Our dealers sell bagging and stacking lines to feed, seed and cement plants, where filled bags are still stacked on pallets by hand.
We want a floor-standing palletizing robot arm, complete with its stand and a bag gripper. The control cabinet is supplied separately.

1. Volume: 400 robots a year.
2. Payload: 120 kg at the tool face, gripper included. Bags weigh up to 50 kg and measure about 450 x 700 x 120 mm.
3. Pace: 8 bags a minute, with a 90° swing between pick-up table and pallet.
4. Reach: 2,500 mm from the turning axis to the tool axis. At 2,000 mm it must set bags down anywhere from 150 to 1,800 mm above the floor. Bags stay level throughout.
5. Turning: a full 360° about the stand. The bag can be turned 270° either way.
6. Repeatability at the tool: ±0.5 mm.
7. Mass: 1,400 kg at most with stand and gripper.
8. Floor: eight M20 anchors on a 480 mm circle, which can be tightened with the arm in place.
9. Tool face: ISO 9409-1-125-6-M10.
10. Pick-up table: rollers at 76 mm pitch with 26 mm gaps, open from the sides.
11. Supply: 380 V three-phase, 18.3 kW of motors in all, and air at 6 bar.
12. If power or air fails, the arm stays up and the bag stays held. If the control fails, no moving arm may wreck the main structure.
13. The halls are dusty. Dealers must be able to reset every axis to zero on site without measuring instruments.
14. We machine and assemble heavy handling equipment. We have no horizontal boring machine, so large bores must suit ordinary milling machines.

# The design

## What the arm has to hold

The worst static case is 120 kg at full stretch. The worst moving case is an emergency stop from full speed. Link masses are estimates until parts are weighed: wrist 48 kg, forearm with motor 130 kg, lower arm 225 kg, levelling links 80 kg.

The bag stays level, so its weight acts on shoulder and elbow as if it hung at the wrist pivot. With the lower arm 85° forward and the elbow fully open, wrist and payload give 168 kg x 9.81 x 2.32 m = 3.8 kN m at the shoulder. With the links, the total is about 7.3 kN m.

## Keeping the bag level without a fifth motor

| Choice | Taken | Rejected, and why |
|---|---|---|
| Layout | Turning arm with two main links | Gantry: 2.5 m reach all round needs a frame about 5 m square, with posts where pallets move |
| Level wrist | Two parallelograms | Driven wrist pivot: a fifth motor at the far end, where each kilogram adds 23 N m at the shoulder |
| Elbow drive | Motor at the elbow | Motor at the shoulder: takes 74 kg off the elbow but needs a further drive link and crank |
| Shoulder relief | Gas-and-oil balancer | Counterweight: 4.8 kN m at 0.5 m needs 980 kg |
| Waist cables | Up through the axis | Outside loop: must clear the base through a full turn |
| Waist stop | Trailing lever | Fixed lug: its width is lost from the 360° |

## Link lengths come from the stack, not the reach

Links of 1,000 and 1,050 mm would just reach 2,500 mm. At 2,000 mm out they would lift the fingers to only 1,665 mm. I use 1,150 and 1,250 mm. With the elbow open to its 155° limit they span 2,343 mm. The shoulder's 260 mm and the tool's 240 mm offsets bring the reach to 2,843 mm.

At 2,000 mm the closed fingers rise to about 1,945 mm. The 590 mm pedestal is part of that: on the bare floor they would stop near 1,355 mm.

## Torque at each axis

Three 5.5 kW, 35 N m motors drive the main axes, and a 1.8 kW motor turns the tool. All have spring-applied brakes. Rated output is motor torque x ratio x 0.8, capped by the reducer; peak is 2.5 times that.

| Axis | Needed | Rated / peak |
|---|---|---|
| Waist | 6.5 kN m to swing the stretched arm (2,200 kg m² x 2.95 rad/s², estimated) | 3.1 / 7.8 kN m |
| Shoulder | 7.3 − 4.8 = 2.5 kN m to hold at 85° forward; about 3.5 kN m near 55°, where the balancer helps less | 4.4 / 11 kN m |
| Elbow | About 2.6 kN m to hold, forearm level | 3.7 / 9.3 kN m |
| Tool | About 30 N m to turn the bag | 390 / 975 N m |

The balancer pushes with 30 kN on a 161 mm lever when the arm leans 85° forward. That is the 4.8 kN m, and without it the shoulder would exceed its rated torque just standing still. At 110°/s the elbow motor runs at 2,970 rpm, under its 3,000 limit.

Cycloidal reducers carry the joints on their own main bearings; their tilting ratings must be confirmed with the supplier. At the elbow's peak torque the tip sees 9.3 / 1.25 = 7.4 kN. The forearm's box section then reaches about 22 MPa.

## A waist with a hole through it

Cables and air hoses need the centre, so the waist reducer is hollow and its motor stands 157 mm to one side. A 32-tooth pinion drives a 125-tooth centre gear. Their 0.2 mm of backlash is divided by the reducer behind them: 0.2 / 125 / 34.6 x 2,843 = 0.13 mm at the tool.

A fixed tube with an 80 mm bore keeps reducer grease off the cables. A loose 1.52 m of bundle, coiled below it and rising through it, shares the twist, about 118° a metre each way.

## Stopping when the control doesn't

A blade under the turret pushes a lever against one of two lugs, 2° past the range. Soft steel sleeves on the lever carry the drive's peak torque. In a crash they fold at about 100 kN each and are renewed.

Polyurethane buffers end the shoulder and elbow ranges. The forward shoulder buffer is larger because the loaded arm falls on to it.

The front parallelogram's dead point depends on shoulder and elbow together, so no stop on one joint guards it. The controller keeps the forearm between 13° above level and 97° below. A switch on the wrist opens the stop circuit 3° beyond.

## Lifting a bag off rollers

Suction is unreliable on dusty woven bags. Two forks of eight 16 mm fingers at 76 mm pitch swing in between the rollers, with 5 mm clear on each side. A press plate steadies the bag from above.

Each 80 mm cylinder pulls 2.72 kN at 6 bar on an 83 mm lever: 226 N m. Half a 50 kg bag at the finger tips, in a hard stop at 34 N/kg, needs 25 x 34 x 0.16 = 136 N m.

A rotary feed-through passes air and signals, so hoses don't limit the tool's turn. Check valves hold the forks shut if air fails.

## Pieces and how they are made

Four hundred a year is enough for patterns and cores, but not for permanent moulds of this size.

| Pieces | Material | Process and what it asks |
|---|---|---|
| Base, turret, arms, links, wrist, brackets | Ductile iron | Sand cast, milled; 1.2° draft, 3 mm stock on most machined faces |
| Pedestal | S235 | Plate cut, rolled and welded; top faced 1 mm after welding |
| Link and balancer pins, wrist shafts, stub shaft, stop pivot | 42CrMo4 | Turned; seats of roller bearings and seals ground |
| Pivot caps, tool flange, cable tube | C45 | Turned |
| Waist pinion, centre gear | 16MnCr5 | Hobbed, case-hardened, bores ground |
| Stop lever and dog, fork parts | S355 | Cut, sawn, milled, turned or bent; lever and forks welded |
| Covers, cable holders | S235 | Cut from plate; the cable mast is bent once |
| Gripper plate, blocks, beams, hangers | Aluminium 6061-T6 | Sawn, milled, drilled |
| Rails, press plate | Stainless 304 | Sawn; cut and bent |

Bores over 100 mm are milled by circling and then gauged. The lower arm's two reducer seats are cut in one set-up, which keeps the axes parallel.

Motors, reducers, balancer, bearings, seals, buffers, cylinders, valves and feed-through are bought.

## Building it up, and keeping it running

1. Weld the pedestal and bolt on the base.
2. Fit cable tube and waist reducer, then lower the turret over two guide pins.
3. Add lower arm, balancer and forearm.
4. Slide each link eye on to its pin, preload it and cap it.
5. Hang the wrist, lay the harness, then fit the gripper.

Motors come off by four screws and two plugs, but the arm must be propped first, because each brake goes with its motor. Each robot must therefore come with bolt-on props: one for the forearm, and one that holds the lower arm both ways, because the balancer can lift it. This need is still missed: the props' strength, and where they bolt to the castings, have to be worked out. Every reducer has a grease inlet and outlet. An 8 mm gauge pin through two reamed holes zeroes each axis.

## Check against the brief

| Target | Verdict |
|---|---|
| 400 a year | Suits the chosen processes; shop hours not costed |
| 120 kg payload | Static torque met on estimated masses; reducer bearings to be confirmed |
| 50 kg bag | Met on estimate: the gripper is about 61 kg, leaving 59 |
| Bag size | Met: 499 mm between arms at the bag's top, 147 mm under the press plate; 76 mm overhang at each end to be tested |
| 8 a minute | To be tested; planned moves take 6.4 s, or 9.4 a minute. At full stretch the waist would average 6.5 x √(2.9 / 6.4) = 4.4 kN m against 3.1 rated, so it must swing more slowly there: 2 s a swing still gives 8 a minute, on 6.5 x (1.5 / 2)² x √(4 / 7.5) = 2.7 kN m |
| 2,500 mm reach | Met: 2,843 mm |
| 150 to 1,800 mm at 2,000 mm | Met: floor level to about 1,945 mm |
| 360°; bag ±270° | Met: 360°; ±360° |
| ±0.5 mm | To be tested |
| 1,400 kg | About 1,240 kg by estimate, to be weighed |
| Anchors, tool face, rollers | Met; two hand holes reach the anchors |
| Supply | Met: 3 x 5.5 + 1.8 = 18.3 kW, and air at 6 bar |
| Power or air failure | Brakes and check valves fitted; to be tested |
| Control failure | To be worked out and tested; see below |
| Dust, zeroing | Sealing to be tested; gauge pins meet zeroing |
| Ordinary milling | Met if the mill has about 1.5 m of travel, for the lower arm's two seats |

The weakest point is the linkage. Past its switch it has 19.7° to the dead point, and the brakes alone need an estimated 15°. With an upper limit of 17° above level only 15.7° would be left, which is too close, so the forearm's range ends at 13° and the switch's cam with it. That costs about 78 mm of lift at 2,000 mm. The lower end is tighter: past the switch there, the front link meets the lower arm's head after 18°. Loaded stops on the brakes alone, at both ends of the forearm's range with shoulder and elbow at full speed, must confirm the 15°. After a waist crash the lever's pivot may be bent as well as the sleeves. At 125°/s the stretched arm brings 0.5 x 2,200 x 2.18² = 5.2 kJ, before any push from the motor. At 100 kN each, two sleeves must then fold 52 mm between them, the outer one about 32 of its 45 mm. Whether they can, and whether pivot, lugs and base bear the load, has to be worked out before release; if not, the sleeves must be longer or the parts that fail thicker. The cable coil's life is unproven: it must first run through its full twist on a rig, and the cable maker must confirm 118° a metre.

The model that follows doesn't have the props. I won't release the robot until they are in and the brakes have passed those stops.

design.py (build123d, millimetres) builds the pieces and their assembly, and ends with product, the parts list, where each made piece names the folder of its shop programs. Its other words: bodies: what moves as one, the first standing still; joins: how the copies of a body hold; joints: a tree, each at 0 in the pose drawn; loops: pins that close a linkage; couples: gears, screws, belts and cables; followers: pushed along until they touch; order: each copy with the way it comes from, and how far; show: about six seconds of the product at work; stands: false if it is held, hung or bolted down; mounted: what a wall, door or bench holds; pushed: stays until it is moved on; yearly: how many are made in a year; spec: the ratings, loads, sizes and flows of such a product; drives: what moves each axis; tools: tool points with their payload; unit: two parts of one bought reducer or screw; harnesses: wires and cables with their ends, holds and runs, cut to length. Part 1 of 5:

FILE: design.py
"""Four-axis palletizing robot, 120 kg class, on its pedestal, with a finger gripper for bags."""
import functools
import math
from collections import defaultdict, namedtuple

from build123d import *


# ---------------------------------------------------------------- axes
# The arm points to -x. A link has X along it and Z along its pivots, with Z = 0 in the plane of the waist axis and +Z toward the bell crank.
PEDESTAL_H = 590
NECK_H = 228                    # underside of the base to the waist reducer's flange
TURRET_Z = PEDESTAL_H + 275     # underside of the turret
SHOULDER_OUT, SHOULDER_UP = 260, 325
LOWER_L, FORE_L = 1150, 1250
REAR_ARM = (350, 170)           # short sides of the rear parallelogram
FRONT_ARM = (-320, 230)         # short sides of the front parallelogram
FLANGE_OUT = 240
BALANCER_FOOT = (20, 165)       # pin on the lower arm
BALANCER_TAIL = (262, 190)      # pin on the turret
BALANCER_SIDE = 210
WAIST_TURN, LEAN, DROOP, TOOL_TURN = -6, 20, 50, 8
LEAN_RANGE, ELBOW_RANGE, OVERRUN = (-40, 85), (25, 155), 3      # lower arm from upright; between the two arms; from a range's end to its buffer
DRAFT = math.tan(math.radians(1.2))
STOCK = 3                       # on cast faces that are machined
LEAD = 0.6                      # lead-in chamfers
EDGE_BREAK = 0.4                # on cut edges that a hand meets
RING_LEAD, RING_SLOPE = 3, math.tan(math.radians(30))
TIGHT, SNUG, SLIDING = 0.025, 0.02, 0.02       # n5 journals, K7 housings, bearing rings that slide into place
PILOT_PLAY = 0.06               # off every spigot
DOWEL_FLOAT = 0.5               # each way, in the slot of a dowel that only clocks its piece

# Metric screws: pitch, clearance hole, head, counterbore
PITCH = {3: 0.5, 4: 0.7, 5: 0.8, 6: 1, 8: 1.25, 10: 1.5, 12: 1.75, 16: 2, 20: 2.5}
TAP_DRILL = {3: 2.5, 4: 3.3, 5: 4.2, 6: 5, 8: 6.8, 10: 8.5, 12: 10.2, 16: 14, 20: 17.5}
CLEAR = {3: 3.4, 4: 4.5, 5: 5.5, 6: 6.6, 8: 9, 10: 11, 12: 13.5, 16: 17.5, 20: 22}
HEAD = {3: 5.5, 4: 7, 5: 8.5, 6: 10, 8: 13, 10: 16, 12: 18, 16: 24}
COUNTERBORE = {6: 11, 8: 15, 10: 18, 12: 20, 16: 26}
UP, DOWN, REAR, FRONT, FAR, NEAR = (0, 0, 1), (0, 0, -1), (1, 0, 0), (-1, 0, 0), (0, 1, 0), (0, -1, 0)


def spread(count, first=0):
    return [first + 360 * k / count for k in range(count)]


def polar(r, angle, about=(0, 0)):
    return about[0] + r * math.cos(math.radians(angle)), about[1] + r * math.sin(math.radians(angle))


def circle(pcd, angles, about=(0, 0)):
    return [polar(pcd / 2, a, about) for a in angles]


# ---------------------------------------------------------------- bought drives and bearings
Motor = namedtuple("Motor", "square corner length cap_d cap_h spigot pcd screw flange shaft shaft_l key end_screw socket_z hand")
BIG = Motor(180, 230, 300, 100, 40, 114.3, 200, 12, 18, 35, 79, 10, 8, 215, 1)
SMALL = Motor(130, 165, 175, 84, 35, 110, 145, 8, 12, 22, 55, 6, 5, 105, -1)
SHAFT_SHOULDER, KEY_RISE = 8, 3

# A reducer's carrier face is z = 0 and its body lies below
Reducer = namedtuple("Reducer", "od body carrier length nose front seat case_pcd case_n case_m out_pcd out_at out_m bore pinion gears_first ring kg ratio torque")
WAIST_RV = Reducer(450, 370, 326, 102, 6, 35, 67, 424, 16, 12, 294, [a + b for a in spread(3, 7) for b in (-12, 0, 12)], 16, 132, 120, True, 264, 80, 35.61, 3136)
SHOULDER_RV = Reducer(325, 280, 260, 137, 7, 50, 85, 304, 16, 12, 232, [a + b for a in spread(4) for b in (-24, -12, 0, 12, 24)], 12, 58, 32, False, 200, 57, 159, 4900)
ELBOW_RV = Reducer(295, 252, 236, 131, 7, 50, 85, 276, 16, 10, 210, spread(18, 10), 12, 58, 32, True, 180, 44, 162, 3724)
WRIST_RV = Reducer(150, 120, 104, 62, 4, 9, 27, 137, 16, 6, 62, [a + b for a in spread(3, 60) for b in (-34, 0, 34)], 8, 38, 18, True, 44, 6.3, 57, 412)
GEAR_MODULE, PINION_TEETH, WHEEL_TEETH, BACKLASH = 2, 32, 125, 0.1      # waist gear pair
WAIST_MOTOR_ANGLE = 73
WAIST_MOTOR_AT = polar(GEAR_MODULE * (PINION_TEETH + WHEEL_TEETH) / 2, WAIST_MOTOR_ANGLE)
CORD, GROOVE_W, GROOVE_H = 3, 4, 2.4                                    # O-rings
MOTOR_CORD, MOTOR_GROOVE_W, MOTOR_GROOVE_H = 2, 2.75, 1.5               # round a motor's spigot, in a step of its seat
PORT_M, PORT_PITCH, PLUG_L = 10, 1, 8                                   # grease ports, which take the taper threads of DIN 906 and DIN 71412

Ring = namedtuple("Ring", "bore od width")
LINK_BEARING, WRIST_BEARING, HUB_BEARING, SUN_BEARING = Ring(30, 55, 17), Ring(40, 68, 19), Ring(60, 95, 23), Ring(110, 140, 16)  # 32006, 32008, 32012, 6822
PINION_BEARING = Ring(50, 80, 16)                                                                                                # 6010
LINK_SEAL, WRIST_SEAL, HUB_SEAL, TUBE_SEAL = Ring(40, 55, 7), Ring(50, 65, 8), Ring(75, 95, 10), Ring(90, 110, 12)               # DIN 3760
LINK_NUT, HUB_NUT = Ring(30, 45, 10), Ring(60, 80, 15)                                                                           # KM6, KM12 with their friction rings
NUT_PITCH = {LINK_NUT: 1.5, HUB_NUT: 2}
RIB_W, SHIM_T, PIVOT_GAP, SEAL_GAP = 10, 0.5, 2, 3      # the rib stands between the two cups of an eye
WRIST_SHIM = Ring(60, 68, SHIM_T)               # the housing abutment of a 32008
SNAP_RING, SNAP_GROOVE_W, SNAP_GAP = Ring(135, 143, 2.5), 2.7, 16       # SB 140, under the lower centre bearing
SNAP_SUNK, SUN_SUNK, SUN_FIT = 3, 6, 0.01       # ring and bearing above the carrier's underside; k5 journals
PIN_HEAD_D, PIN_SUNK, PIN_PCD = 52, 20, 36
Cap = namedtuple("Cap", "od thick bearing seal eye rib pcd count")     # eye, rib: length and least bore of the housing that it closes
REAR_CAP = Cap(94, 8, LINK_BEARING, LINK_SEAL, 84, 48, 76, 6)
FRONT_CAP = Cap(84, 6, LINK_BEARING, LINK_SEAL, 66, 48, 70, 6)
WRIST_CAP = Cap(102, 8, WRIST_BEARING, WRIST_SEAL, 54, 59, 85, 6)
HUB_CAP = Cap(128, 8, HUB_BEARING, HUB_SEAL, 87, 85, 112, 8)
Clamp = namedtuple("Clamp", "bore height span length foot")
CONDUIT_CLAMP, HARNESS_CLAMP = Clamp(31, 32, 68, 30, 8), Clamp(40, 48, 64, 24, 12)
SMALL_CLAMP = CONDUIT_CLAMP._replace(bore=25)       # beyond the elbow motor's cables
# Each axis is zeroed by a gauge pin that joins two reamed holes across it
ZERO_PIN_D, ZERO_DEPTH = 8, 12
ZERO_LEAN, ZERO_ELBOW = 25, 100                 # with the waist at 0; at -90 the flange's hole is in line with the torque stay's

# ---------------------------------------------------------------- features
Seat = namedtuple("Seat", "at way d depth cored fit sealed", defaults=(0, False, False))   # milled round; cored: the opening that is there before; sealed: an O-ring slides in
Flat = namedtuple("Flat", "at way along length width depth")                # faced strip
Slit = namedtuple("Slit", "at way inward length width depth")               # sawn inward from `at`, square to `way`
Slot = namedtuple("Slot", "at way along d depth")                           # milled for a dowel; `along` points to the round fit that it pairs with
Drilled = namedtuple("Drilled", "at way d depth tap thread ream pitch", defaults=(0, 0, False, None))
Turned = namedtuple("Turned", "start outside inside land", defaults=((), None))     # (diameter, length) steps along Z; land: the step that a lip seal slides on to from +Z


def moved(at, way, distance):
    return tuple(a + w * distance for a, w in zip(at, way))


def tapped(at, way, m, thread):
    return Drilled(at, way, TAP_DRILL[m], thread + 3 * PITCH[m], m, thread)


def sunk(at, way, m, sink, depth):
    """A counterbored clearance hole."""
    return [Seat(at, way, COUNTERBORE[m], sink), Drilled(moved(at, way, sink), way, CLEAR[m], depth - sink)]


def faced(at, way, d, cored=0):
    """Takes the stock off a round face that ends at `at`."""
    return Seat(moved(at, way, -STOCK), way, d, STOCK, cored)


def zero_hole(at, way, depth=ZERO_DEPTH):
    return Drilled(at, way, ZERO_PIN_D, depth, ream=True)


def grease_port(at, way, depth, thread=12):
    return Drilled(at, way, PORT_M - PORT_PITCH, depth, PORT_M, thread, pitch=PORT_PITCH)


def spun(points):
    """The solid that an outline of (r, z) points gives about Z."""
    return Solid.revolve(Face(Wire.make_polygon([(r, 0, z) for r, z in points])), 360, Axis.Z)


def cutter(f):
    if isinstance(f, Flat):
        return Plane(f.at, f.along, f.way).location * Pos(-f.length / 2, -f.width / 2, -1) * Solid.make_box(f.length, f.width, f.depth + 1)
    if isinstance(f, Slit):
        return Plane(f.at, f.inward, f.way).location * Pos(-1, -f.length / 2 - 1, -f.width / 2) * Solid.make_box(f.depth + 1, f.length + 2, f.width)
    r = f.d / 2
    if isinstance(f, Slot):
        return prism([(x, 0, r) for x in (-DOWEL_FLOAT, DOWEL_FLOAT)], -0.5, f.depth, on=Plane(f.at, f.along, f.way))
    if isinstance(f, Seat):
        wide, deep = (RING_LEAD * RING_SLOPE, RING_LEAD) if f.sealed else (LEAD, LEAD)
        points = [*([(r + wide, -0.5), (r + wide, 0), (r, deep)] if f.fit else [(r, -0.5)]), (r, f.depth), (0, f.depth)]
    else:
        mouth = [(f.tap / 2, -0.5), (f.tap / 2, f.thread), (r, f.thread)] if f.tap else [(r, -0.5)]
        points = [*mouth, (r, f.depth - 0.15 * f.ream), (0, f.depth - 0.15 * f.ream + 0.3 * f.d)]
    return Plane(f.at, z_dir=f.way).location * spun([(0, -0.5), *points])


def machine(features):
    """Cuts faces and seats one by one, then all holes, from the part being built."""
    large = [f for f in features if isinstance(f, (Flat, Slit)) or f.d > 26]
    for f in large:
        add(cutter(f), mode=Mode.SUBTRACT)
    for kind in (Seat, Slot, Drilled):
        if small := [cutter(f) for f in features if isinstance(f, kind) and f not in large]:
            add(small, mode=Mode.SUBTRACT)


def outline(discs, inset=0.0, z=0.0):
    """The anticlockwise belt round circles (x, y, r); a negative r is a hollow curve."""
    discs = [(x, y, r - inset) for x, y, r in discs]
    if len(discs) == 1:
        return Wire.make_circle(discs[0][2], Plane((*discs[0][:2], z)))
    pairs = list(zip(discs, discs[1:] + discs[:1]))
    normals = [math.degrees(math.atan2(b[1] - a[1], b[0] - a[0]) - math.acos((a[2] - b[2]) / math.dist(a[:2], b[:2]))) for a, b in pairs]
    on = lambda disc, angle: (*polar(disc[2], angle, disc), z)
    edges = []
    for k, (a, b) in enumerate(pairs):
        sweep = (normals[k] - normals[k - 1]) % 360 - 360 * (a[2] < 0)
        edges += [Edge.make_three_point_arc(on(a, normals[k - 1]), on(a, normals[k - 1] + sweep / 2), on(a, normals[k])),
                  Edge.make_line(on(a, normals[k]), on(b, normals[k]))]
    return Wire(edges)


def corners(*points):
    """The circles of an anticlockwise polygon with rounded corners (x, y, r)."""
    discs = []
    for k, (x, y, r) in enumerate(points):
        a, b = ((Vector(p[0] - x, p[1] - y)).normalized() for p in (points[k - 1], points[(k + 1) % len(points)]))
        turn = b.cross(a).Z
        discs.append((x + (a.X + b.X) * r / abs(turn), y + (a.Y + b.Y) * r / abs(turn), math.copysign(r, turn)))
    return discs


def oblong(x0, x1, y0, y1, r):
    return corners((x0, y0, r), (x1, y0, r), (x1, y1, r), (x0, y1, r))


def lofted(discs, levels, low=0, high=0, on=Plane.XY):
    """A loft through an outline at levels (z, inset), with its lower and upper edges rounded."""
    solid = Solid.make_loft([outline(discs, inset, z) for z, inset in levels], ruled=True)
    for radius, end in ((low, 0), (high, -1)):
        if radius:
            solid = solid.fillet(radius, solid.faces().sort_by(Axis.Z)[end].edges())
    return on.location * solid


def drafted(discs, z0, parting, z1, low=0, high=0, on=Plane.XY):
    """A cast body that is widest at the parting."""
    heights = [z0, parting, z1] if z0 < parting < z1 else [z0, z1]
    return lofted(discs, [(z, abs(z - parting) * DRAFT) for z in heights], low, high, on)


def prism(discs, z0, z1, low=0, high=0, on=Plane.XY):
    return lofted(discs, [(z0, 0), (z1, 0)], low, high, on)


def pocket(discs, face, floor, slope=0.35, blend=3, on=Plane.XY):
    """A cast recess with sloping sides and a blended floor."""
    out = math.copysign(1, face - floor)
    levels = sorted([(face + out, -slope), (floor, abs(face - floor) * slope)])
    return lofted(discs, levels, blend * (out > 0), blend * (out < 0), on)


def blend(part, radius, *places):
    """Fillets the whole inside corner that passes nearest to each place, on the part being built."""
    for place in places:
        sides, sharp = defaultdict(list), []
        for face in part.faces():
            for edge in face.edges():
                sides[edge].append(face)
        for edge, pair in sides.items():
            if len(pair) == 2 and edge.length > 0.001:
                a, b = (face.normal_at(edge @ 0.5) for face in pair)
                sharp += [edge] * (a.dot(b) < 0.95 and a.cross(b).dot(edge % 0.5) < 0)
        crease = [min(sharp, key=lambda e: e.distance_to(place))]
        for edge in crease:
            crease += [e for e in sharp if e not in crease and set(e.vertices()) & set(edge.vertices())]
        add(part.solid().fillet(radius, crease), mode=Mode.REPLACE)


def contour(start, steps, inside=False, land=None):
    """(r, z) points of a stepped shaft or bore, with a chamfer on every standing edge."""
    way, points, z = (-1 if inside else 1), [], start
    for k, (d, length) in enumerate(steps):
        stands = lambda j: d > 0 and (not 0 <= j < len(steps) or way * (d - steps[j][0]) > 2 * LEAD)
        points += [(d / 2 - way * LEAD, z), (d / 2, z + LEAD)] if stands(k - 1) else [(d / 2, z)]
        z += length
        taper = round(math.sqrt(d) / 4, 1)      # lead-in of DIN 3760
        wide, long = (taper, 2 * taper) if k == land else (LEAD, LEAD)
        points += [(d / 2, z - long), (d / 2 - way * wide, z)] if stands(k + 1) else [(d / 2, z)]
    return points


def turned(t, holes=()):
    inside = t.inside or [(0, sum(length for _, length in t.outside))]
    with BuildPart() as part:
        with BuildSketch(Plane.XZ):
            Polygon(*contour(t.start, t.outside, land=t.land), *contour(t.start, inside, True)[::-1], align=None)
        revolve(axis=Axis.Z)
        machine(holes)
    return part.part


def plate(sketch, thickness, holes=()):
    with BuildPart() as part:
        extrude(sketch, thickness, dir=UP)
        machine(holes)
    return part.part


def blank(discs, *holes):
    """A flat outline with round holes, each given as (diameter, centres)."""
    with BuildSketch() as sketch:
        add(Face(outline(discs)))
        for d, centres in holes:
            with Locations(*centres):
                Circle(d / 2, mode=Mode.SUBTRACT)
    return sketch.sketch


def rod(d, z0, z1, at=(0, 0), on=Plane.XY):
    return on.location * Solid.make_cylinder(d / 2, z1 - z0, Plane((*at, z0)))


def block(x0, x1, y0, y1, z0, z1):
    return Solid.make_box(x1 - x0, y1 - y0, z1 - z0, Plane((x0, y0, z0)))


def pin_seat(at, face, back, screw):
    """The boss in which a link pin is screwed fast: the pin stands out of `face`."""
    way, length = (UP if back > face else DOWN), abs(back - face)
    against = moved((0, 0, 0), way, -1)
    cuts = [faced((*at, face), way, 100), faced((*at, back), against, 100), Seat((*at, face), way, PIN_HEAD_D, PIN_SUNK, 0, True)]
    for p in circle(PIN_PCD, spread(6), at):
        cuts += sunk((*p, back), against, 8, length - PIN_SUNK - (screw - 11), length - PIN_SUNK + 1)
    return cuts


def cored_eye(cap):
    return cap.rib - 2 * STOCK


def bearing_eye(cap, at, face, sign):
    """The eye that holds a seal at `face` and a bearing cup on each side of a rib; sign: which way along Z the cap lies.
    The rib is bored with the first seat, and is the datum of the second."""
    way, back, top, shoulder = (0, 0, -sign), (0, 0, sign), face + sign * cap.eye, cap.seal.width + SEAL_GAP + cap.bearing.width
    cored, rib = cored_eye(cap), face + sign * (shoulder + RIB_W / 2)
    return [faced((*at, top), way, cap.od + 8, cored), faced((*at, face), back, cap.od + 22, cored),
            Seat((*at, top), way, cap.bearing.od - SNUG, cap.eye - shoulder - RIB_W, cored, True),
            Seat((*at, face), back, cap.bearing.od - SNUG, shoulder, cored, True),
            Seat((*at, rib - RIB_W / 2), UP, cap.rib, RIB_W + 0.5, cored, None),
            *[tapped((*p, top), way, 6, 14) for p in circle(cap.pcd, spread(cap.count), at)]]


def motor_seat(motor, at, way, across, cored):
    """O-ring groove, spigot bore and four tapped holes of a flange motor."""
    frame = Plane(at, across, way)
    return [Seat(at, way, motor.spigot + 2 * MOTOR_GROOVE_W, MOTOR_GROOVE_H, cored, None), Seat(moved(at, way, MOTOR_GROOVE_H), way, motor.spigot, 7 - MOTOR_GROOVE_H, cored, True),
            *[tapped(tuple(frame.from_local_coords((*p, 0))), way, motor.screw, 1.5 * motor.screw + 4) for p in circle(motor.pcd, spread(4, 45))]]


def case_holes(rv, about=(0, 0)):
    return circle(rv.case_pcd, spread(rv.case_n, 180 / rv.case_n), about)


def clamp_holes(clamp, at, heading):
    return circle(clamp.span, (heading + 90, heading - 90), at)


# ---------------------------------------------------------------- pedestal
PEDESTAL_D, PEDESTAL_WALL, TOP_PLATE_T, FOOT_RING_T, GUSSET_T = 580, 10, 25, 20, 10
FOOT_X, FOOT_Y, FOOT_CORNER, GUSSET_ANGLE = 345, 320, 60, 42
BASE_BOLTS = [(sx * x, sy * y) for sx in (1, -1) for sy in (1, -1) for x, y in ((302, 212), (238, 275))]
ANCHORS = circle(480, spread(8, 22.5))      # M20 anchors in the foundation
FOOT = oblong(-FOOT_X, FOOT_X, -FOOT_Y, FOOT_Y, FOOT_CORNER)
PAD_FROM, SKIM = 180, 1
TUBE_H = PEDESTAL_H + SKIM - TOP_PLATE_T
# Two strips are faced flat after welding
TOP_PLATE_CUTS = [*[Flat((0, sy * (FOOT_Y + PAD_FROM) / 2, TOP_PLATE_T), DOWN, REAR, 2 * FOOT_X + 10, FOOT_Y - PAD_FROM + 10, SKIM) for sy in (1, -1)],
                  *[Drilled((*p, TOP_PLATE_T - SKIM), DOWN, CLEAR[20], TOP_PLATE_T) for p in BASE_BOLTS]]
FOOT_RING_HOLES = [Drilled((*p, FOOT_RING_T), DOWN, 24, FOOT_RING_T + 1) for p in ANCHORS]
SEAM_GAP, SEAM_ANGLE = 0.1, -88      # degrees
# Through two hand holes in the far side a torque wrench reaches every anchor with the arm in place
HAND_HOLE_W, HAND_HOLE_H, HAND_HOLE_R, HAND_HOLE_Z, HAND_HOLE_BREAK = 240, 250, 60, 205, 0.3
HAND_HOLE_ANGLES = [angle - SEAM_ANGLE for angle in (55, 125)]      # from the seam


def top_plate_blank():
    return blank(FOOT, (520, [(0, 0)]))


def foot_ring_blank():
    return blank([(0, 0, PEDESTAL_D / 2 - PEDESTAL_WALL - 0.1)], (400, [(0, 0)]))


def gusset_blank():
    return blank(corners((0, 0, 1), (0, -190, 1), (12, -190, 3), (130, -12, 3), (130, 0, 1)))


def foot_lug_blank():
    return blank(corners((0, 0, 1), (36, 0, 1), (36, 10, 3), (10, 50, 3), (0, 50, 1)))


def hand_hole():
    """A rounded oblong that is cut in the flat and rolled with it; it looks along +X. Both its edges are dressed by hand with a flap disc"""
    outer, inner = PEDESTAL_D / 2, PEDESTAL_D / 2 - PEDESTAL_WALL
    flat = oblong(-HAND_HOLE_W / 2, HAND_HOLE_W / 2, HAND_HOLE_Z - HAND_HOLE_H / 2, HAND_HOLE_Z + HAND_HOLE_H / 2, HAND_HOLE_R)

    def section(r, wider, plane=False):
        rolled = lambda turn, z: (r, r * math.tan(turn), z) if plane else (r * math.cos(turn), r * math.sin(turn), z)
        edges = [[edge @ (k / 8) for k in range(9)] for edge in outline(flat, -wider).edges()]
        return Wire([Edge.make_spline([rolled(2 * p.X / (outer + inner), p.Y) for p in edge], parameters=list(range(9))) for edge in edges])
    mouth = HAND_HOLE_BREAK + 1
    return Solid.make_loft([section(inner - 45, mouth, True), section(inner - 1, mouth), section(inner + HAND_HOLE_BREAK, 0),
                            section(outer - HAND_HOLE_BREAK, 0), section(outer + 1, mouth), section(outer + 15, mouth, True)], ruled=True)


def make_pedestal_tube():
    with BuildPart() as part:
        with BuildSketch(Plane.XZ):
            with Locations((PEDESTAL_D / 2, 0)):
                Rectangle(PEDESTAL_WALL, TUBE_H, align=(Align.MAX, Align.MIN))
        revolve(axis=Axis.Z, revolution_arc=360 - SEAM_GAP)
        add([Rot(0, 0, angle) * hand_hole() for angle in HAND_HOLE_ANGLES], mode=Mode.SUBTRACT)
    return part.part


def make_top_plate():
    return plate(top_plate_blank(), TOP_PLATE_T, TOP_PLATE_CUTS)


def make_foot_ring():
    return plate(foot_ring_blank(), FOOT_RING_T, FOOT_RING_HOLES)


def make_gusset():
    return plate(gusset_blank(), GUSSET_T)


def make_foot_lug():
    return plate(foot_lug_blank(), GUSSET_T)


# ---------------------------------------------------------------- base
PAD_H, FOOT_H, RELIEF_H = 44, 37, 12
BELL = [(314, 30), (262, 110), (234, 172)]      # three points of the flared cone
NECK_R, BASE_WALL, DECK_Z = 232, 18, 175
BOX_H, BOX_HALF, BOX_FROM, BOX_TO, BOX_SLOPE, TUNNEL_HALF = 192, 210, 330, 460, 9, 160
SIDE_HALF, SIDE_TO, SIDE_H = 115, 342, 132
PANEL = Plane((BOX_TO, 0, 0), FAR, (math.cos(math.radians(BOX_SLOPE)), 0, math.sin(math.radians(BOX_SLOPE))))
HATCH = Plane((0, SIDE_TO, 0), FRONT, FAR)
PANEL_SCREWS = [(x, y) for x in (-196, 0, 196) for y in (15, 181)] + [(-196, 98), (196, 98)]
HATCH_SCREWS = [(x, y) for x in (-102, 102) for y in (15, 120)]
PANEL_WINDOW, HATCH_WINDOW = oblong(-184, 184, 28, 170, 14), oblong(-93, 93, 26, 113, 12)
STOP_PIVOT_X, STOP_R, STOP_Z, STOP_SWING, STOP_LUG_H, STOP_LUG_T = 395, 295, 196, 27, 38, 24
STOP_PIVOT_D, STOP_SUNK, STOP_BOSS_R, STOP_BOSS_Z = 40, 45, 30, 130
STOP_LEVER_L, STOP_LEVER_W, STOP_LEVER_T = STOP_PIVOT_X - STOP_R, 70, 30
SLEEVE_D, SLEEVE_WALL, SLEEVE_L, SLEEVE_FLOOR, SLEEVE_X = 30, 3.5, 45, 4, (-54, -88)      # crush sleeves on the lever's flanks
STOP_LUG = Pos(STOP_PIVOT_X, 0) * Rot(0, 0, -STOP_SWING) * Pos(0, STOP_LEVER_W / 2 + SLEEVE_L)        # on the face that the sleeves meet
# Four DIN 580 M20 eyebolts, which are taken out on site, sling the arm folded back with its elbow shut.
EYEBOLTS = [(sx * 298, sy * 272) for sx in (1, -1) for sy in (1, -1)]
FLOOR_T, FLOOR_R, FLOOR_TAB_W, FLOOR_PCD = 3, 290, 22, 616      # the plate that shuts the harness in and drains at its rim
FLOOR_SCREWS = circle(FLOOR_PCD, spread(6))
ZERO_ANGLE, ZERO_R, ZERO_SPIGOT = 26, 385, 12
BRIDGE_X, BRIDGE_H = 250, 30        # shelf for the harness clamp and the earth stud
BASE_CLAMP, EARTH_AT = (BRIDGE_X, -65), (BRIDGE_X, 20, RELIEF_H + 2)
TUBE_FLANGE_D, TUBE_BORE, TUBE_RING = 130, 80, 90
TUBE_SCREWS = circle(112, spread(4, 45))
BASE_DRAIN = (-NECK_R + 2, 0, 184)
BASE_CUTS = [
    *[Flat((sx * (FOOT_X + PAD_FROM) / 2, sy * (FOOT_Y + PAD_FROM) / 2, -STOCK), UP, REAR, FOOT_X - PAD_FROM + 10, FOOT_Y - PAD_FROM + 10, STOCK) for sx in (1, -1) for sy in (1, -1)],
    faced((0, 0, NECK_H), DOWN, 2 * NECK_R + 8, WAIST_RV.body - 10),
    Seat((0, 0, NECK_H), DOWN, WAIST_RV.body, 38, WAIST_RV.body - 10, True, True),
    Seat((0, 0, DECK_Z + 3), DOWN, TUBE_FLANGE_D, 3, TUBE_BORE, True),
    Seat((0, 0, DECK_Z), DOWN, TUBE_RING + CORD + GROOVE_W, GROOVE_H, TUBE_BORE),       # for the O-ring that keeps the waist's grease out of the base
    faced((STOP_PIVOT_X, 0, STOP_Z), DOWN, 66), Seat((STOP_PIVOT_X, 0, STOP_Z), DOWN, STOP_PIVOT_D, STOP_SUNK, 0, True),
    faced((*polar(ZERO_R, ZERO_ANGLE), STOP_Z), DOWN, 34), Seat(moved(EARTH_AT, DOWN, 2), UP, 34, 2),
    *[Seat((*p, PAD_H + 2), DOWN, 42, 2) for p in BASE_BOLTS + EYEBOLTS],
    *[Drilled((*p, PAD_H), DOWN, TAP_DRILL[20], PAD_H + 1, 20, 36) for p in EYEBOLTS],
    *[tapped((*p, RELIEF_H), UP, 6, 11) for p in FLOOR_SCREWS],
    *[Drilled((*p, PAD_H + 2), DOWN, CLEAR[20], PAD_H + 6) for p in BASE_BOLTS],
    *[tapped((*p, NECK_H), DOWN, WAIST_RV.case_m, 24) for p in case_holes(WAIST_RV)],
    *[tapped((*p, DECK_Z), DOWN, 6, 10) for p in TUBE_SCREWS],
    *[tapped(tuple(f.from_local_coords((*p, 0))), tuple(-f.z_dir), 6, 11.5) for f, screws in ((PANEL, PANEL_SCREWS), (HATCH, HATCH_SCREWS)) for p in screws],
    *[Drilled((*p, RELIEF_H), UP, CLEAR[6], BRIDGE_H - RELIEF_H + 1) for p in clamp_holes(HARNESS_CLAMP, BASE_CLAMP, 0)],
    tapped(EARTH_AT, UP, 6, BRIDGE_H - RELIEF_H + 1),
    tapped((STOP_PIVOT_X, 0, STOP_Z - STOP_SUNK), DOWN, 12, 30), Drilled((*polar(ZERO_R, ZERO_ANGLE), STOP_Z), DOWN, ZERO_SPIGOT, 20, ream=True),
    grease_port(moved(BASE_DRAIN, FRONT, 4), REAR, 60, 16),
]


def bell(wall, bottom, top):
    """The base's flared cone, or the room inside it."""
    arc = [(r - wall, 0, z) for r, z in BELL]
    rim = [arc[2], (NECK_R - wall, 0, top), (0, 0, top), (0, 0, bottom), (arc[0][0], 0, bottom), arc[0]]
    edges = [Edge.make_three_point_arc(*arc), *(Edge.make_line(a, b) for a, b in zip(rim, rim[1:]))]
    return Solid.revolve(Face(Wire(edges)), 360, Axis.Z)


@functools.cache
def base_room():
    with BuildPart() as room:
        add(bell(BASE_WALL + 3, 0, NECK_H))
        split(bisect_by=Plane.XY.offset(DECK_Z - BASE_WALL), keep=Keep.BOTTOM)
        add(prism(oblong(-TUNNEL_HALF + BASE_WALL, TUNNEL_HALF - BASE_WALL, BRIDGE_H + 2, 155, 12), 100, BOX_FROM + 60, on=Plane.YZ))
        add(prism(PANEL_WINDOW, -88, 5, on=PANEL))
        add(prism(HATCH_WINDOW, -130, 5, on=HATCH))
        mouth, under = TUBE_BORE / 2, DECK_Z - BASE_WALL        # flared, so that the harness doesn't chafe
        add(spun([(0, under - 1), (mouth + 12, under - 1), (mouth + 3, under + 6), (mouth, under + 13), (mouth, DECK_Z + 10), (0, DECK_Z + 10)]))
        add(block(BRIDGE_X - 20, BOX_FROM, -300, 300, RELIEF_H, BRIDGE_H), mode=Mode.SUBTRACT)
        add(drafted([(x, 0, STOP_BOSS_R) for x in (STOP_PIVOT_X - 40, STOP_PIVOT_X)], STOP_BOSS_Z, BOX_H, BOX_H, low=6), mode=Mode.SUBTRACT)      # boss under the stop's pivot
    return room.part


@functools.cache
def stop_lug():
    """A wall of the trailing stop, with two sloping ribs behind it."""
    top, back = BOX_H + STOP_LUG_H, STOP_LUG_T + 32
    plan = [(-104, 0), (-28, 0), (-28, STOP_LUG_T), (-42, back), (-60, back), (-60, STOP_LUG_T), (-78, STOP_LUG_T), (-78, back), (-96, back), (-104, STOP_LUG_T)]
    ramp = Plane((0, STOP_LUG_T + 4, top), REAR, (0, STOP_LUG_H - 8, back - STOP_LUG_T - 4))
    return STOP_LUG * drafted(corners(*((*p, 6) for p in plan)), BOX_H - 8, STOP_Z, top, high=3).split(ramp, Keep.BOTTOM)


@functools.cache
def base_body():
    with BuildPart() as part:
        add(drafted(oblong(-FOOT_X + 4, FOOT_X - 4, -FOOT_Y + 4, FOOT_Y - 4, FOOT_CORNER), RELIEF_H, 0, FOOT_H, high=4))
        for first, x, y in ((0, FOOT_X, FOOT_Y), (90, FOOT_Y, FOOT_X)):
            with PolarLocations(0, 2, first):
                add(drafted(corners((PAD_FROM, PAD_FROM, 12), (x, PAD_FROM, 12), (x, y, FOOT_CORNER), (PAD_FROM, y, 12)), -STOCK, -STOCK, PAD_H + 2, high=4))
        add(bell(0, RELIEF_H + 4, NECK_H + STOCK))
        add(drafted(oblong(60, BOX_FROM + 30, -TUNNEL_HALF - 2, TUNNEL_HALF + 2, 16), RELIEF_H, 0, BOX_H - 5, high=8))
        add(drafted(oblong(BOX_FROM, BOX_TO + 40, -BOX_HALF - 2, BOX_HALF + 2, 16), 2, 0, BOX_H, high=6).split(PANEL, Keep.BOTTOM))
        add(drafted(oblong(-SIDE_HALF - 1, SIDE_HALF + 1, 150, SIDE_TO + 40, 16), 2, 0, SIDE_H, high=5).split(HATCH, Keep.BOTTOM))
        add([stop_lug(), stop_lug().mirror(Plane.XZ)])
        add(drafted([(STOP_PIVOT_X, 0, STOP_BOSS_R)], BOX_H - 4, BOX_H - 4, STOP_Z + STOCK))
        add(drafted([(*polar(ZERO_R, ZERO_ANGLE), 11)], BOX_H - 10, BOX_H - 10, STOP_Z + STOCK))
        blend(part, 3, (-BELL[0][0], 0, FOOT_H), *((393, y, BOX_H) for y in (-124, 124)))
        blend(part, 6, (SIDE_HALF, 255, 80))
        add(pocket([(0, 0, WAIST_RV.body / 2 - STOCK)], NECK_H + STOCK, DECK_Z + 3, 0.03), mode=Mode.SUBTRACT)
    return part.part


def base_casting():
    with BuildPart() as part:
        add(base_body())
        add(base_room(), mode=Mode.SUBTRACT)
    return part.part


def make_base():
    with BuildPart() as part:
        add(base_casting())
        machine(BASE_CUTS)
    return part.part


COVER_T, GASKET_T, COVER_SPACER = 4, 4, Ring(6.4, 10, 2.5)      # the screws bear on spacers, and the foam follows the cast face
SOCKETS, AIR_PORTS = [(-140, 98), (-65, 98)], [(60, 58), (110, 58)]
AIR_THREAD, AIR_BACK = 20, 20       # bulkhead fittings
Housing = namedtuple("Housing", "size pitch cut_out")
HOUSINGS = [Housing("24B", 130, 112), Housing("16B", 103, 86)]      # heavy-duty bulkhead housings for power and signals
SOCKET_SCREWS = [(a + x, b + y * h.pitch / 2) for (a, b), h in zip(SOCKETS, HOUSINGS) for x in (-16, 16) for y in (-1, 1)]
PLATE_EARTH = (-15, 50)
NAME_PLATE_AT, NAME_PLATE_SCREWS = (100, 138), [(30, 138), (170, 138)]
BOARD_AT, BOARD_W, BOARD_H, BOARD_T, STANDOFF_H = (0, 70), 130, 70, 1.6, 12
BOARD_HOLES = [(x, y) for x in (-59, 59) for y in (-29, 29)]
CELL_X, CELL_Y = 4, 12
HOLDER_HOLES = [(CELL_X - x, side + y) for side in (CELL_Y, -CELL_Y) for x, y in ((2.75, -6), (49.25, 6))]      # of the two AA cell holders
PANEL_OUTLINE, HATCH_OUTLINE = oblong(-207, 207, 4, 192, 6), oblong(-113, 113, 4, 131, 5)
PANEL_HOLES = [tapped((*p, COVER_T), DOWN, 4, COVER_T + 2) for p in SOCKET_SCREWS + NAME_PLATE_SCREWS] + [tapped((*PLATE_EARTH, COVER_T), DOWN, 6, COVER_T + 3)]
HATCH_HOLES = [Drilled((BOARD_AT[0] + x, BOARD_AT[1] + y, COVER_T), DOWN, 4.2, COVER_T + 1) for x, y in BOARD_HOLES]


def connector_plate_blank():
    with BuildSketch() as sketch:
        add(blank(PANEL_OUTLINE, (CLEAR[6], PANEL_SCREWS), (AIR_THREAD + 0.4, AIR_PORTS)))
        for at, housing in zip(SOCKETS, HOUSINGS):
            with Locations(at):
                RectangleRounded(35, housing.cut_out, 3, mode=Mode.SUBTRACT)
    return sketch.sketch


def battery_cover_blank():
    return blank(HATCH_OUTLINE, (CLEAR[6], HATCH_SCREWS))


def gasket_blank(edge, window, screws):
    with BuildSketch() as sketch:
        add(blank(edge, (COVER_SPACER.od, screws)))
        add(Face(outline(window)), mode=Mode.SUBTRACT)
    return sketch.sketch


def rating_plate_blank():
    x, y = NAME_PLATE_AT
    return blank(oblong(x - 80, x + 80, y - 28, y + 28, 6), (CLEAR[4], NAME_PLATE_SCREWS))


def floor_plate_blank():
    with BuildSketch() as sketch:
        Circle(FLOOR_R)
        with PolarLocations(FLOOR_PCD / 2 - FLOOR_TAB_W, len(FLOOR_SCREWS)):
            SlotCenterToCenter(2 * FLOOR_TAB_W, FLOOR_TAB_W)
        fillet([v for v in sketch.vertices() if abs(math.hypot(v.X, v.Y) - FLOOR_R) < 0.01], 5)
        with Locations(*FLOOR_SCREWS):
            Circle(CLEAR[6] / 2, mode=Mode.SUBTRACT)
        with Locations(*clamp_holes(HARNESS_CLAMP, BASE_CLAMP, 0), EARTH_AT[:2]):
            Circle(8, mode=Mode.SUBTRACT)
    return sketch.sketch


def make_floor_plate():
    return plate(floor_plate_blank(), FLOOR_T)


def make_connector_plate():
    return plate(connector_plate_blank(), COVER_T, PANEL_HOLES)


def make_battery_cover():
    return plate(battery_cover_blank(), COVER_T, HATCH_HOLES)


def make_connector_gasket():
    return plate(gasket_blank(PANEL_OUTLINE, PANEL_WINDOW, PANEL_SCREWS), GASKET_T)


def make_battery_gasket():
    return plate(gasket_blank(HATCH_OUTLINE, HATCH_WINDOW, HATCH_SCREWS), GASKET_T)


def make_rating_plate():
    return plate(rating_plate_blank(), 1)


def make_battery_board():
    with BuildPart() as part:
        with BuildSketch():
            Rectangle(BOARD_W, BOARD_H)
            with Locations(*BOARD_HOLES):
                Circle(1.6, mode=Mode.SUBTRACT)
            with Locations(*HOLDER_HOLES):
                Circle(1.3, mode=Mode.SUBTRACT)
        extrude(amount=BOARD_T)
    return part.part


# The blade of the dog under the turret pushes the trailing stop against one lug or the other, so that the waist can pass 180 degrees.
# Its flat faces throw the lever back at a pressure angle of 42 degrees at most, which friction under 0.8 doesn't lock.
# Two sleeves meet the lug 2 degrees past the range. They bear the drive's peak torque; in a crash they fold at 100 kN each, and are renewed.
# The greased pivot bottoms in its seat, which leaves the lever its end play.
STOP_PLAY, STOP_FACED, STOP_HEAD_T, STOP_PIN_D, STOP_SPIGOT_D = 0.6, 2, 6, 44, 40        # the pin reaches nearly through the lever and is plug-welded from below
STOP_LEVER_CUTS = [Seat((0, 0, STOP_LEVER_T), DOWN, STOP_LEVER_W - 6, STOP_FACED),        # faced, so that the end play doesn't depend on the plate
                   Seat((0, 0, STOP_LEVER_T), DOWN, STOP_PIVOT_D, STOP_LEVER_T + 0.5, 0, True), Drilled((-STOP_LEVER_L, 0, STOP_LEVER_T), DOWN, STOP_SPIGOT_D, STOP_LEVER_T + 1),
                   *[Drilled((x, -way[1] * STOP_LEVER_W / 2, STOP_LEVER_T / 2), way, TAP_DRILL[5], 9, 5, 7.5) for way in (FAR, NEAR) for x in SLEEVE_X]]
STOP_PIVOT_L = STOP_SUNK + STOP_LEVER_T - STOP_FACED + STOP_PLAY
STOP_PIVOT = Turned(-STOP_SUNK, [(STOP_PIVOT_D - 0.05, STOP_PIVOT_L), (52, STOP_HEAD_T)])
STOP_PIVOT_HOLES = [Drilled((0, 0, -STOP_SUNK), UP, CLEAR[12], STOP_PIVOT_L + STOP_HEAD_T + 1)]
STOP_PIN = Turned(5 - STOP_LEVER_T, [(STOP_SPIGOT_D - 0.1, STOP_LEVER_T - 5), (STOP_PIN_D, 28)])
CRUSH_SLEEVE = Turned(0, [(SLEEVE_D, SLEEVE_L)], [(0, SLEEVE_FLOOR), (SLEEVE_D - 2 * SLEEVE_WALL, SLEEVE_L - SLEEVE_FLOOR)])
CRUSH_SLEEVE_HOLES = [Drilled((0, 0, 0), UP, CLEAR[5], SLEEVE_FLOOR + 1)]
DOG_X, DOG_W, DOG_T, DOG_SUNK = (-340, -236), 150, 20, 6        # the dog lies in a slot, which shares the blow with its screws
BLADE_L, BLADE_T, BLADE_H = 68, 25, 30
DOG_SCREWS = circle(514, (168, 176, 184, 192))
DOG_CUTS = [*[Flat((sum(DOG_X) / 2, side * (BLADE_T + DOG_W / 2) / 2, -BLADE_H), UP, (side, 0, 0), DOG_X[1] - DOG_X[0] + 2, DOG_W / 2, BLADE_H) for side in (1, -1)],
            Flat((DOG_X[0] + BLADE_L + 25, 0, -BLADE_H), UP, FAR, BLADE_T + 2, 50, BLADE_H),
            *[Drilled((*p, DOG_T), DOWN, CLEAR[16], DOG_T + 1) for p in DOG_SCREWS]]
ZERO_POST_H = TURRET_Z - PEDESTAL_H - STOP_Z - 4
ZERO_POST = Turned(-16, [(ZERO_SPIGOT + 0.03, 16), (16, ZERO_POST_H)])
ZERO_POST_HOLES = [zero_hole((0, 0, ZERO_POST_H), DOWN)]
CABLE_TUBE = Turned(-2, [(TUBE_RING + CORD - GROOVE_W, 2), (TUBE_FLANGE_D - PILOT_PLAY, 8), (TUBE_SEAL.bore, 187)], [(TUBE_BORE, 197)], land=2)
CABLE_TUBE_HOLES = [Drilled((*p, 0), UP, CLEAR[6], 9) for p in TUBE_SCREWS]


def stop_lever_blank():
    return blank([(x, 0, STOP_LEVER_W / 2) for x in (-STOP_LEVER_L, 0)])


def make_stop_lever():
    return plate(stop_lever_blank(), STOP_LEVER_T, STOP_LEVER_CUTS)


def make_stop_pivot():
    return turned(STOP_PIVOT, STOP_PIVOT_HOLES)


def make_stop_pin():
    return turned(STOP_PIN)


def make_crush_sleeve():
    return turned(CRUSH_SLEEVE, CRUSH_SLEEVE_HOLES)


def make_stop_dog():
    with BuildPart() as part:
        with Locations((DOG_X[0], 0, -BLADE_H)):
            Box(DOG_X[1] - DOG_X[0], DOG_W, BLADE_H + DOG_T, align=(Align.MIN, Align.CENTER, Align.MIN))
        machine(DOG_CUTS)
    return part.part


def make_zero_post():
    return turned(ZERO_POST, ZERO_POST_HOLES)


def make_cable_tube():
    return turned(CABLE_TUBE, CABLE_TUBE_HOLES)


# ---------------------------------------------------------------- turret
# Side outlines are (x, z) on Plane.XZ, whose heights run toward the bell crank's side.
DISC_R, DISC_H, SKIRT_R, CARRIER_Z, GEAR_ROOM_H, CENTRE_BOSS_H = 275, 75, 287, 20, 55, 90
STOOL_H, TUBE_SEAL_Z = 170, GEAR_ROOM_H + SUN_BEARING.width + 2 + TUBE_SEAL.width
CHEEK = (-SHOULDER_OUT, SHOULDER_UP)
CHEEK_R, CHEEK_RIM, CHEEK_SEAT, CHEEK_BACK = 178, 70, -10, -55
TOWER_X, TOWER_H, TOWER_IN, SLOT_HALF, WALL_OUT = 225, 295, 45, 48, 312
STOP_LUGS, STOP_LUG_HALF, STOP_LUG_BACKS = (12, 198), 26, (-20, -38)      # the lugs reach back past the reducer's pocket to the full cheek
GUARD_SIDE = WALL_OUT + 8
GUARD_SCREWS = [(90, z) for z in (98, 117, 136)]
SLOT_FLOOR, TIE_AT, TIE_H, TIE_FLOOR = DISC_H + 6, (68, -BALANCER_SIDE), 11, 3        # a tie keeps the harness down under the balancer
BRACKET_SCREWS = [(64, 60), (118, 60), (44, 147), (94, 147)]     # from the rear link's pivot: x, side
BRACKET_DOWELS = [(91, 60), (69, 147)]
YOKE_SCREW_UP, YOKE_SCREW_SIDE = 80, 71
MAST_SCREWS = [(68, -22), (68, 22)]
TURRET_NIPPLE = (105, 10, DISC_H - 1)
# The shoulder's grease comes in through the cheek and a well inside the carrier's O-ring, passes the reducer and leaves by the lower arm
CHEEK_PORT_ANGLE = 146
CHEEK_NIPPLE = tuple(Plane.XZ.from_local_coords((*polar(CHEEK_R - 1, CHEEK_PORT_ANGLE, CHEEK), CHEEK_SEAT - 12)))
CHEEK_PORT_OUT = tuple(Plane.XZ.from_local_coords(polar(1, CHEEK_PORT_ANGLE)))
GUIDE_PINS, GUIDE_PIN_D, GUIDE_PIN_L, GUIDE_PIN_SUNK = circle(WAIST_RV.out_pcd, (157, 320)), 12, 60, 20     # they enter the turret before its seal and bearing do
GUIDE_HOLE_D = 12.7         # the pins only guide and clock the turret; the carrier's spigot centres it
PINION_BEARING_Z, STOOL_CORE = 80, PINION_BEARING.od - 2 * STOCK
ZERO_EAR_ANGLE, ZERO_EAR_R, ZERO_EAR = 105, 212, (-26, 6)
ZERO_EAR_AT = polar(ZERO_EAR_R, ZERO_EAR_ANGLE, CHEEK)
CHEEK_PARTING = 51          # where the two cores meet that form cheek, web and arch

TURRET_CUTS = [
    # faces that turn past a reducer's case or its screws are machined
    faced((0, 0, CARRIER_Z - 4), UP, WAIST_RV.body + 10, 256), Seat((0, 0, 0), UP, WAIST_RV.od + 6, 2, WAIST_RV.body + 10),
    faced((CHEEK[0], -CHEEK_SEAT - 5, CHEEK[1]), FAR, SHOULDER_RV.body + 20, 70),
    Flat((-SKIRT_R + 50, 0, 0), UP, REAR, 130, DOG_W + 0.1, DOG_SUNK),
    Seat((0, 0, CARRIER_Z - 4), UP, WAIST_RV.carrier, 4, 256, True),
    Seat((0, 0, GEAR_ROOM_H), UP, SUN_BEARING.od + SLIDING, SUN_BEARING.width, 100, True),
    Seat((0, 0, GEAR_ROOM_H + SUN_BEARING.width), UP, 130, 2, 100),
    Seat((0, 0, TUBE_SEAL_Z - TUBE_SEAL.width), UP, TUBE_SEAL.od, TUBE_SEAL.width, 100, True),
    faced((*WAIST_MOTOR_AT, STOOL_H), DOWN, BIG.corner + 8, STOOL_CORE), *motor_seat(BIG, (*WAIST_MOTOR_AT, STOOL_H), DOWN, REAR, STOOL_CORE),
    Seat((*WAIST_MOTOR_AT, STOOL_H - 7), DOWN, PINION_BEARING.od + SLIDING, STOOL_H - 5 - PINION_BEARING_Z, STOOL_CORE, True),
    *[Drilled((*p, CARRIER_Z), UP, GUIDE_HOLE_D, GUIDE_PIN_L - GUIDE_PIN_SUNK + 3) for p in GUIDE_PINS],
    zero_hole((*polar(ZERO_R, ZERO_ANGLE), 0), UP, ZERO_DEPTH + 2),
    zero_hole(tuple(Plane.XZ.from_local_coords((*ZERO_EAR_AT, ZERO_EAR[0]))), NEAR, 36),
    *[f for p in circle(WAIST_RV.out_pcd, WAIST_RV.out_at) for f in sunk((*p, DISC_H), DOWN, 16, 17, DISC_H - CARRIER_Z + 1)],
    Flat((150, -105, TOWER_H + STOCK), DOWN, NEAR, 130, 170, STOCK),
    Flat((TOWER_X + STOCK, -180, 192), FRONT, NEAR, 280, 216, STOCK),
    Seat((CHEEK[0], -CHEEK_SEAT - 5, CHEEK[1]), FAR, SHOULDER_RV.carrier, 5, 70, True),
    faced((CHEEK[0], -CHEEK_BACK, CHEEK[1]), NEAR, 284, 70), *motor_seat(BIG, (CHEEK[0], -CHEEK_BACK, CHEEK[1]), NEAR, REAR, 70),
    *[f for x, z in circle(SHOULDER_RV.out_pcd, SHOULDER_RV.out_at, CHEEK) for f in sunk((x, -CHEEK_BACK, z), NEAR, 12, 13, 46)],
    *[tapped((CHEEK[0] + REAR_ARM[0] + x, -s, TOWER_H), DOWN, 10, 20) for x, s in BRACKET_SCREWS],
    *[Drilled((CHEEK[0] + REAR_ARM[0] + x, -s, TOWER_H), DOWN, 10, 13, ream=True) for x, s in BRACKET_DOWELS],
    *[tapped((TOWER_X, -BALANCER_SIDE + s, BALANCER_TAIL[1] + z), FRONT, 12, 24) for s in (-YOKE_SCREW_SIDE, YOKE_SCREW_SIDE) for z in (-YOKE_SCREW_UP, YOKE_SCREW_UP)],
    *[tapped((x, -GUARD_SIDE, z), FAR, 6, 16) for x, z in GUARD_SCREWS],
    *[tapped((x, -WALL_OUT, 237), FAR, 12, 20) for x in (122, 160)],       # for a transport bracket
    *[tapped((*p, DOG_SUNK), UP, 16, 28) for p in DOG_SCREWS],
    *[tapped((*p, CENTRE_BOSS_H), DOWN, 6, 10) for p in MAST_SCREWS], tapped((*TIE_AT, SLOT_FLOOR), DOWN, 6, 12),
    Seat(moved(TURRET_NIPPLE, UP, 1), DOWN, 18, 1), grease_port(TURRET_NIPPLE, DOWN, 22),
    Seat(tuple(Plane.XZ.from_local_coords((*polar(62, CHEEK_PORT_ANGLE, CHEEK), CHEEK_SEAT))), FAR, 60, 18),
    grease_port(CHEEK_NIPPLE, moved((0, 0, 0), CHEEK_PORT_OUT, -1), 90),
]


def cheek():
    """The disc that carries the shoulder. Its rear stop lug stands on the arch; the forward one is a wedge that stands on the web"""
    lugs = (corners((140, -78, 8), (216, -78, 8), (238, STOP_LUG_HALF, 8), (140, STOP_LUG_HALF, 8)),
            corners((140, -STOP_LUG_HALF, 8), (288, -STOP_LUG_HALF, 8), (288, -6, 10), (138, 142, 8), (100, 100, 8)))
    with BuildPart() as part:
        add(drafted([(0, 0, CHEEK_R)], CHEEK_BACK + 4, CHEEK_PARTING, CHEEK_RIM, low=6, high=3))
        add(drafted([(0, 0, 139)], CHEEK_BACK - STOCK, 0, 0))
        for angle, back, lug in zip(STOP_LUGS, STOP_LUG_BACKS, lugs):
            add(Rot(0, 0, angle) * drafted(lug, back, CHEEK_PARTING, 62, 4, 4))
            blend(part, 4, (*polar(CHEEK_R, angle), back))
    return part.part


@functools.cache
def turret_casting():
    side = Plane.XZ
    with BuildPart() as part:
        add(spun([(0, 0), (SKIRT_R, 0), (SKIRT_R - 0.5, 14), (DISC_R + 3, 28), (DISC_R + 1, 38), (DISC_R, DISC_H - 4), (DISC_R - 4, DISC_H), (0, DISC_H)]))
        add(drafted([(0, 0, 86)], DISC_H - 5, DISC_H - 5, CENTRE_BOSS_H, high=2))
        # zero pointer on its rib
        add(Rot(0, 0, ZERO_ANGLE) * drafted(oblong(250, SKIRT_R + 3, -15, 15, 6), 0, 0, DISC_H - 1))
        add(Rot(0, 0, ZERO_ANGLE) * drafted(oblong(270, ZERO_R + 10, -10, 10, 6), 0, 0, 9))
        # flared stool of the waist motor
        flare = spun([(0, DISC_H - 5), (68, DISC_H - 5), (68, 102), (74, 118), (90, 131), (BIG.corner / 2, 140), (BIG.corner / 2, STOOL_H + STOCK), (0, STOOL_H + STOCK)])
        add(Pos(*WAIST_MOTOR_AT) * (flare & block(-BIG.square / 2, BIG.square / 2, -BIG.square / 2, BIG.square / 2, 0, 200)))
        # cheek on its web, with the buttress under the motor and the zero ear
        add(side.location * Pos(*CHEEK) * cheek())
        add(drafted(corners((-385, 230, 12), (-345, 85, 120), (-292, 4, 12), (-200, 4, 12), (-200, 60, 12), (-100, 60, 12), (-100, 300, 12)), -46, CHEEK_PARTING, 60, 8, 8, side))
        add(drafted(corners((-298, 180, 10), (-282, 75, 60), (-240, 20, 10), (-150, 62, 10), (-150, 155, 10), (-200, 180, 40)), -130, -30, -30, low=6, on=side))
        add(pocket(corners((-276, 162, 14), (-264, 90, 14), (-168, 90, 14), (-168, 144, 14), (-204, 162, 30)), -130, -66, 0.1, on=side), mode=Mode.SUBTRACT)
        add(pocket(corners((-335, 140, 12), (-312, 88, 12), (-122, 88, 12), (-122, 180, 12), (-230, 128, 150)), 60, 25, 0.1, on=side), mode=Mode.SUBTRACT)
        ear = [(*polar(-52, ZERO_EAR_ANGLE), 30), (15, 7, 5), (-15, 7, 5)]       # flat on top: the casting stands on it while its underside is milled
        add(side.location * Pos(*ZERO_EAR_AT) * drafted(ear, ZERO_EAR[0], sum(ZERO_EAR) / 2, ZERO_EAR[1], 3, 3))
        # arch from the cheek to the tower, over the cables
        arch = corners((-120, 60, 6), (-90, 60, 6), (-90, 258, 70), (84, 258, 70), (84, 60, 6), (110, 60, 6), (110, TOWER_H - 3, 6), (-30, TOWER_H - 3, 90), (-84, 356, 6), (-120, 356, 6))
        add(drafted(arch, 46, CHEEK_PARTING, 68, 4, 4, side).cut(rod(184, CENTRE_BOSS_H - 30, 130)))
        # tower under the link bracket, ribbed toward the motor
        tower = corners((75, SLOT_HALF - BALANCER_SIDE, 8), (TOWER_X + STOCK, SLOT_HALF - BALANCER_SIDE, 8), (TOWER_X + STOCK, -TOWER_IN, 8), (72, -TOWER_IN, 8))
        add(prism(tower, DISC_H - 7, TOWER_H + STOCK))
        for window in (((176, 135, 6), (208, 88, 6), (208, 262, 8), (176, 262, 8)), ((136, 195, 6), (164, 153, 6), (164, 262, 8), (136, 262, 8)), ((86, 262, 6), (124, 208, 6), (124, 262, 6))):
            add(pocket(corners(*window), TOWER_IN, 112, 0.03, on=side), mode=Mode.SUBTRACT)
        add(pocket(oblong(86, 188, 90, 262, 8), BALANCER_SIDE - SLOT_HALF, 130, 0.03, on=side), mode=Mode.SUBTRACT)
        add(pocket(corners((92, 96, 8), (176, 96, 8), (92, 216, 8)), 131, 68, 0.03, on=side), mode=Mode.SUBTRACT)
        # floor of the balancer's slot and the outer wall, which turns in toward its tip
        plan = corners((-150, -258, 3), (60, -WALL_OUT, 200), (TOWER_X + STOCK, -WALL_OUT, 6), (TOWER_X + STOCK, -BALANCER_SIDE - SLOT_HALF, 6),
                       (95, -BALANCER_SIDE - SLOT_HALF, 10), (60, -WALL_OUT + 20, 20), (-150, -240, 3))
        crest = corners((-136, DISC_H - 9, 3), (TOWER_X + 20, DISC_H - 9, 3), (TOWER_X + 20, TOWER_H - 3, 3), (60, TOWER_H - 3, 200), (-75, 190, 300))
        add(prism(plan, 0, TOWER_H) & lofted(crest, [(200, -1), (340, 2)], on=side))
        add(prism(corners((-125, -258, 4), (60, -WALL_OUT + 4, 200), (TOWER_X - 1, -WALL_OUT + 4, 6), (TOWER_X - 1, -100, 6), (-125, -100, 6)), DISC_H - 8, SLOT_FLOOR))
        add(drafted(oblong(76, 104, 86, 148, 8), WALL_OUT - 5, WALL_OUT - 5, GUARD_SIDE, on=side))
        add(lofted(oblong(-62, 66, 88, 146, 20), [(235, 0), (340, -3)], on=side), mode=Mode.SUBTRACT)     # the harness's way out
        add(prism([(0, 0, 180)], DISC_H, DISC_H + 7) & block(-130, 50, -200, -90, 0, 100), mode=Mode.SUBTRACT)
        blend(part, 8, (WAIST_MOTOR_AT[0] - 68, WAIST_MOTOR_AT[1], 102), (WAIST_MOTOR_AT[0] - 74, WAIST_MOTOR_AT[1], 118))
        # rooms of the reducers and the waist gears
        add(pocket([(*CHEEK, CHEEK_R - 10)], CHEEK_RIM, CHEEK_SEAT + 5 + STOCK, 0.026, on=side), mode=Mode.SUBTRACT)
        add(drafted([(*CHEEK, 37)], CHEEK_BACK - 10, CHEEK_BACK - 10, 5, on=side), mode=Mode.SUBTRACT)
        roof = CARRIER_Z - 4 - STOCK
        add(spun([(0, -1), (194, -1), (192, roof), (131, roof), (129.5, GEAR_ROOM_H), (51, GEAR_ROOM_H), (50, 100), (0, 100)]), mode=Mode.SUBTRACT)
        add([Rot(0, 0, 49 * k) * pocket([(226, -58, 20), (226, 58, 20)], 0, 50, 0.04) for k in range(-3, 4)], mode=Mode.SUBTRACT)
        add(pocket(oblong(-240, -176, -9, 28, 10), 0, 165, 0.02), mode=Mode.SUBTRACT)
        add(pocket([(*polar(186, -26), 20)], 0, 50, 0.04), mode=Mode.SUBTRACT)
        add(Pos(*WAIST_MOTOR_AT) * spun([(0, CARRIER_Z + 7), (42, CARRIER_Z + 7), (42, GEAR_ROOM_H + 5), (STOOL_CORE / 2, GEAR_ROOM_H + 12), (STOOL_CORE / 2, STOOL_H + 10), (0, STOOL_H + 10)]),
            mode=Mode.SUBTRACT)
    return part.part


def make_turret():
    with BuildPart() as part:
        add(turret_casting())
        machine(TURRET_CUTS)
    return part.part


WHEEL_Z, WHEEL_W, PINION_W, PINION_L, PINION_RECESS = 33, 18, 22, 131, 13
WHEEL_SCREWS = circle(144, spread(6))
CENTRE_GEAR = Turned(0, [(GEAR_MODULE * (WHEEL_TEETH + 2), WHEEL_W), (119, 4)], [(SUN_BEARING.bore + 0.04, WHEEL_W + 4)])
CENTRE_GEAR_HOLES = [f for p in WHEEL_SCREWS for f in sunk((*p, WHEEL_W), DOWN, 8, 8.5, WHEEL_W + 1)]
PINION_SHOULDER = PINION_BEARING_Z - (STOOL_H - SHAFT_SHOULDER - PINION_L)      # a bearing next to the teeth keeps their load off the motor's shaft
WAIST_PINION = Turned(0, [(GEAR_MODULE * (PINION_TEETH + 2), PINION_W), (57, PINION_SHOULDER - PINION_W), (PINION_BEARING.bore + TIGHT, PINION_BEARING.width),
                          (PINION_BEARING.bore - 2, PINION_L - PINION_SHOULDER - PINION_BEARING.width)], [(44, PINION_RECESS), (BIG.shaft, PINION_L - PINION_RECESS)])
PINION_WASHER_D, PINION_WASHER_T, PINION_WASHER_BOSS = 43, 5, 12       # its boss enters the bore, and bears the screw's preload without dishing
PINION_WASHER = Turned(0, [(PINION_WASHER_D, PINION_WASHER_T), (BIG.shaft - 0.3, PINION_WASHER_BOSS)])
PINION_WASHER_HOLES = [Drilled((0, 0, 0), UP, CLEAR[BIG.end_screw], PINION_WASHER_T + PINION_WASHER_BOSS + 1)]
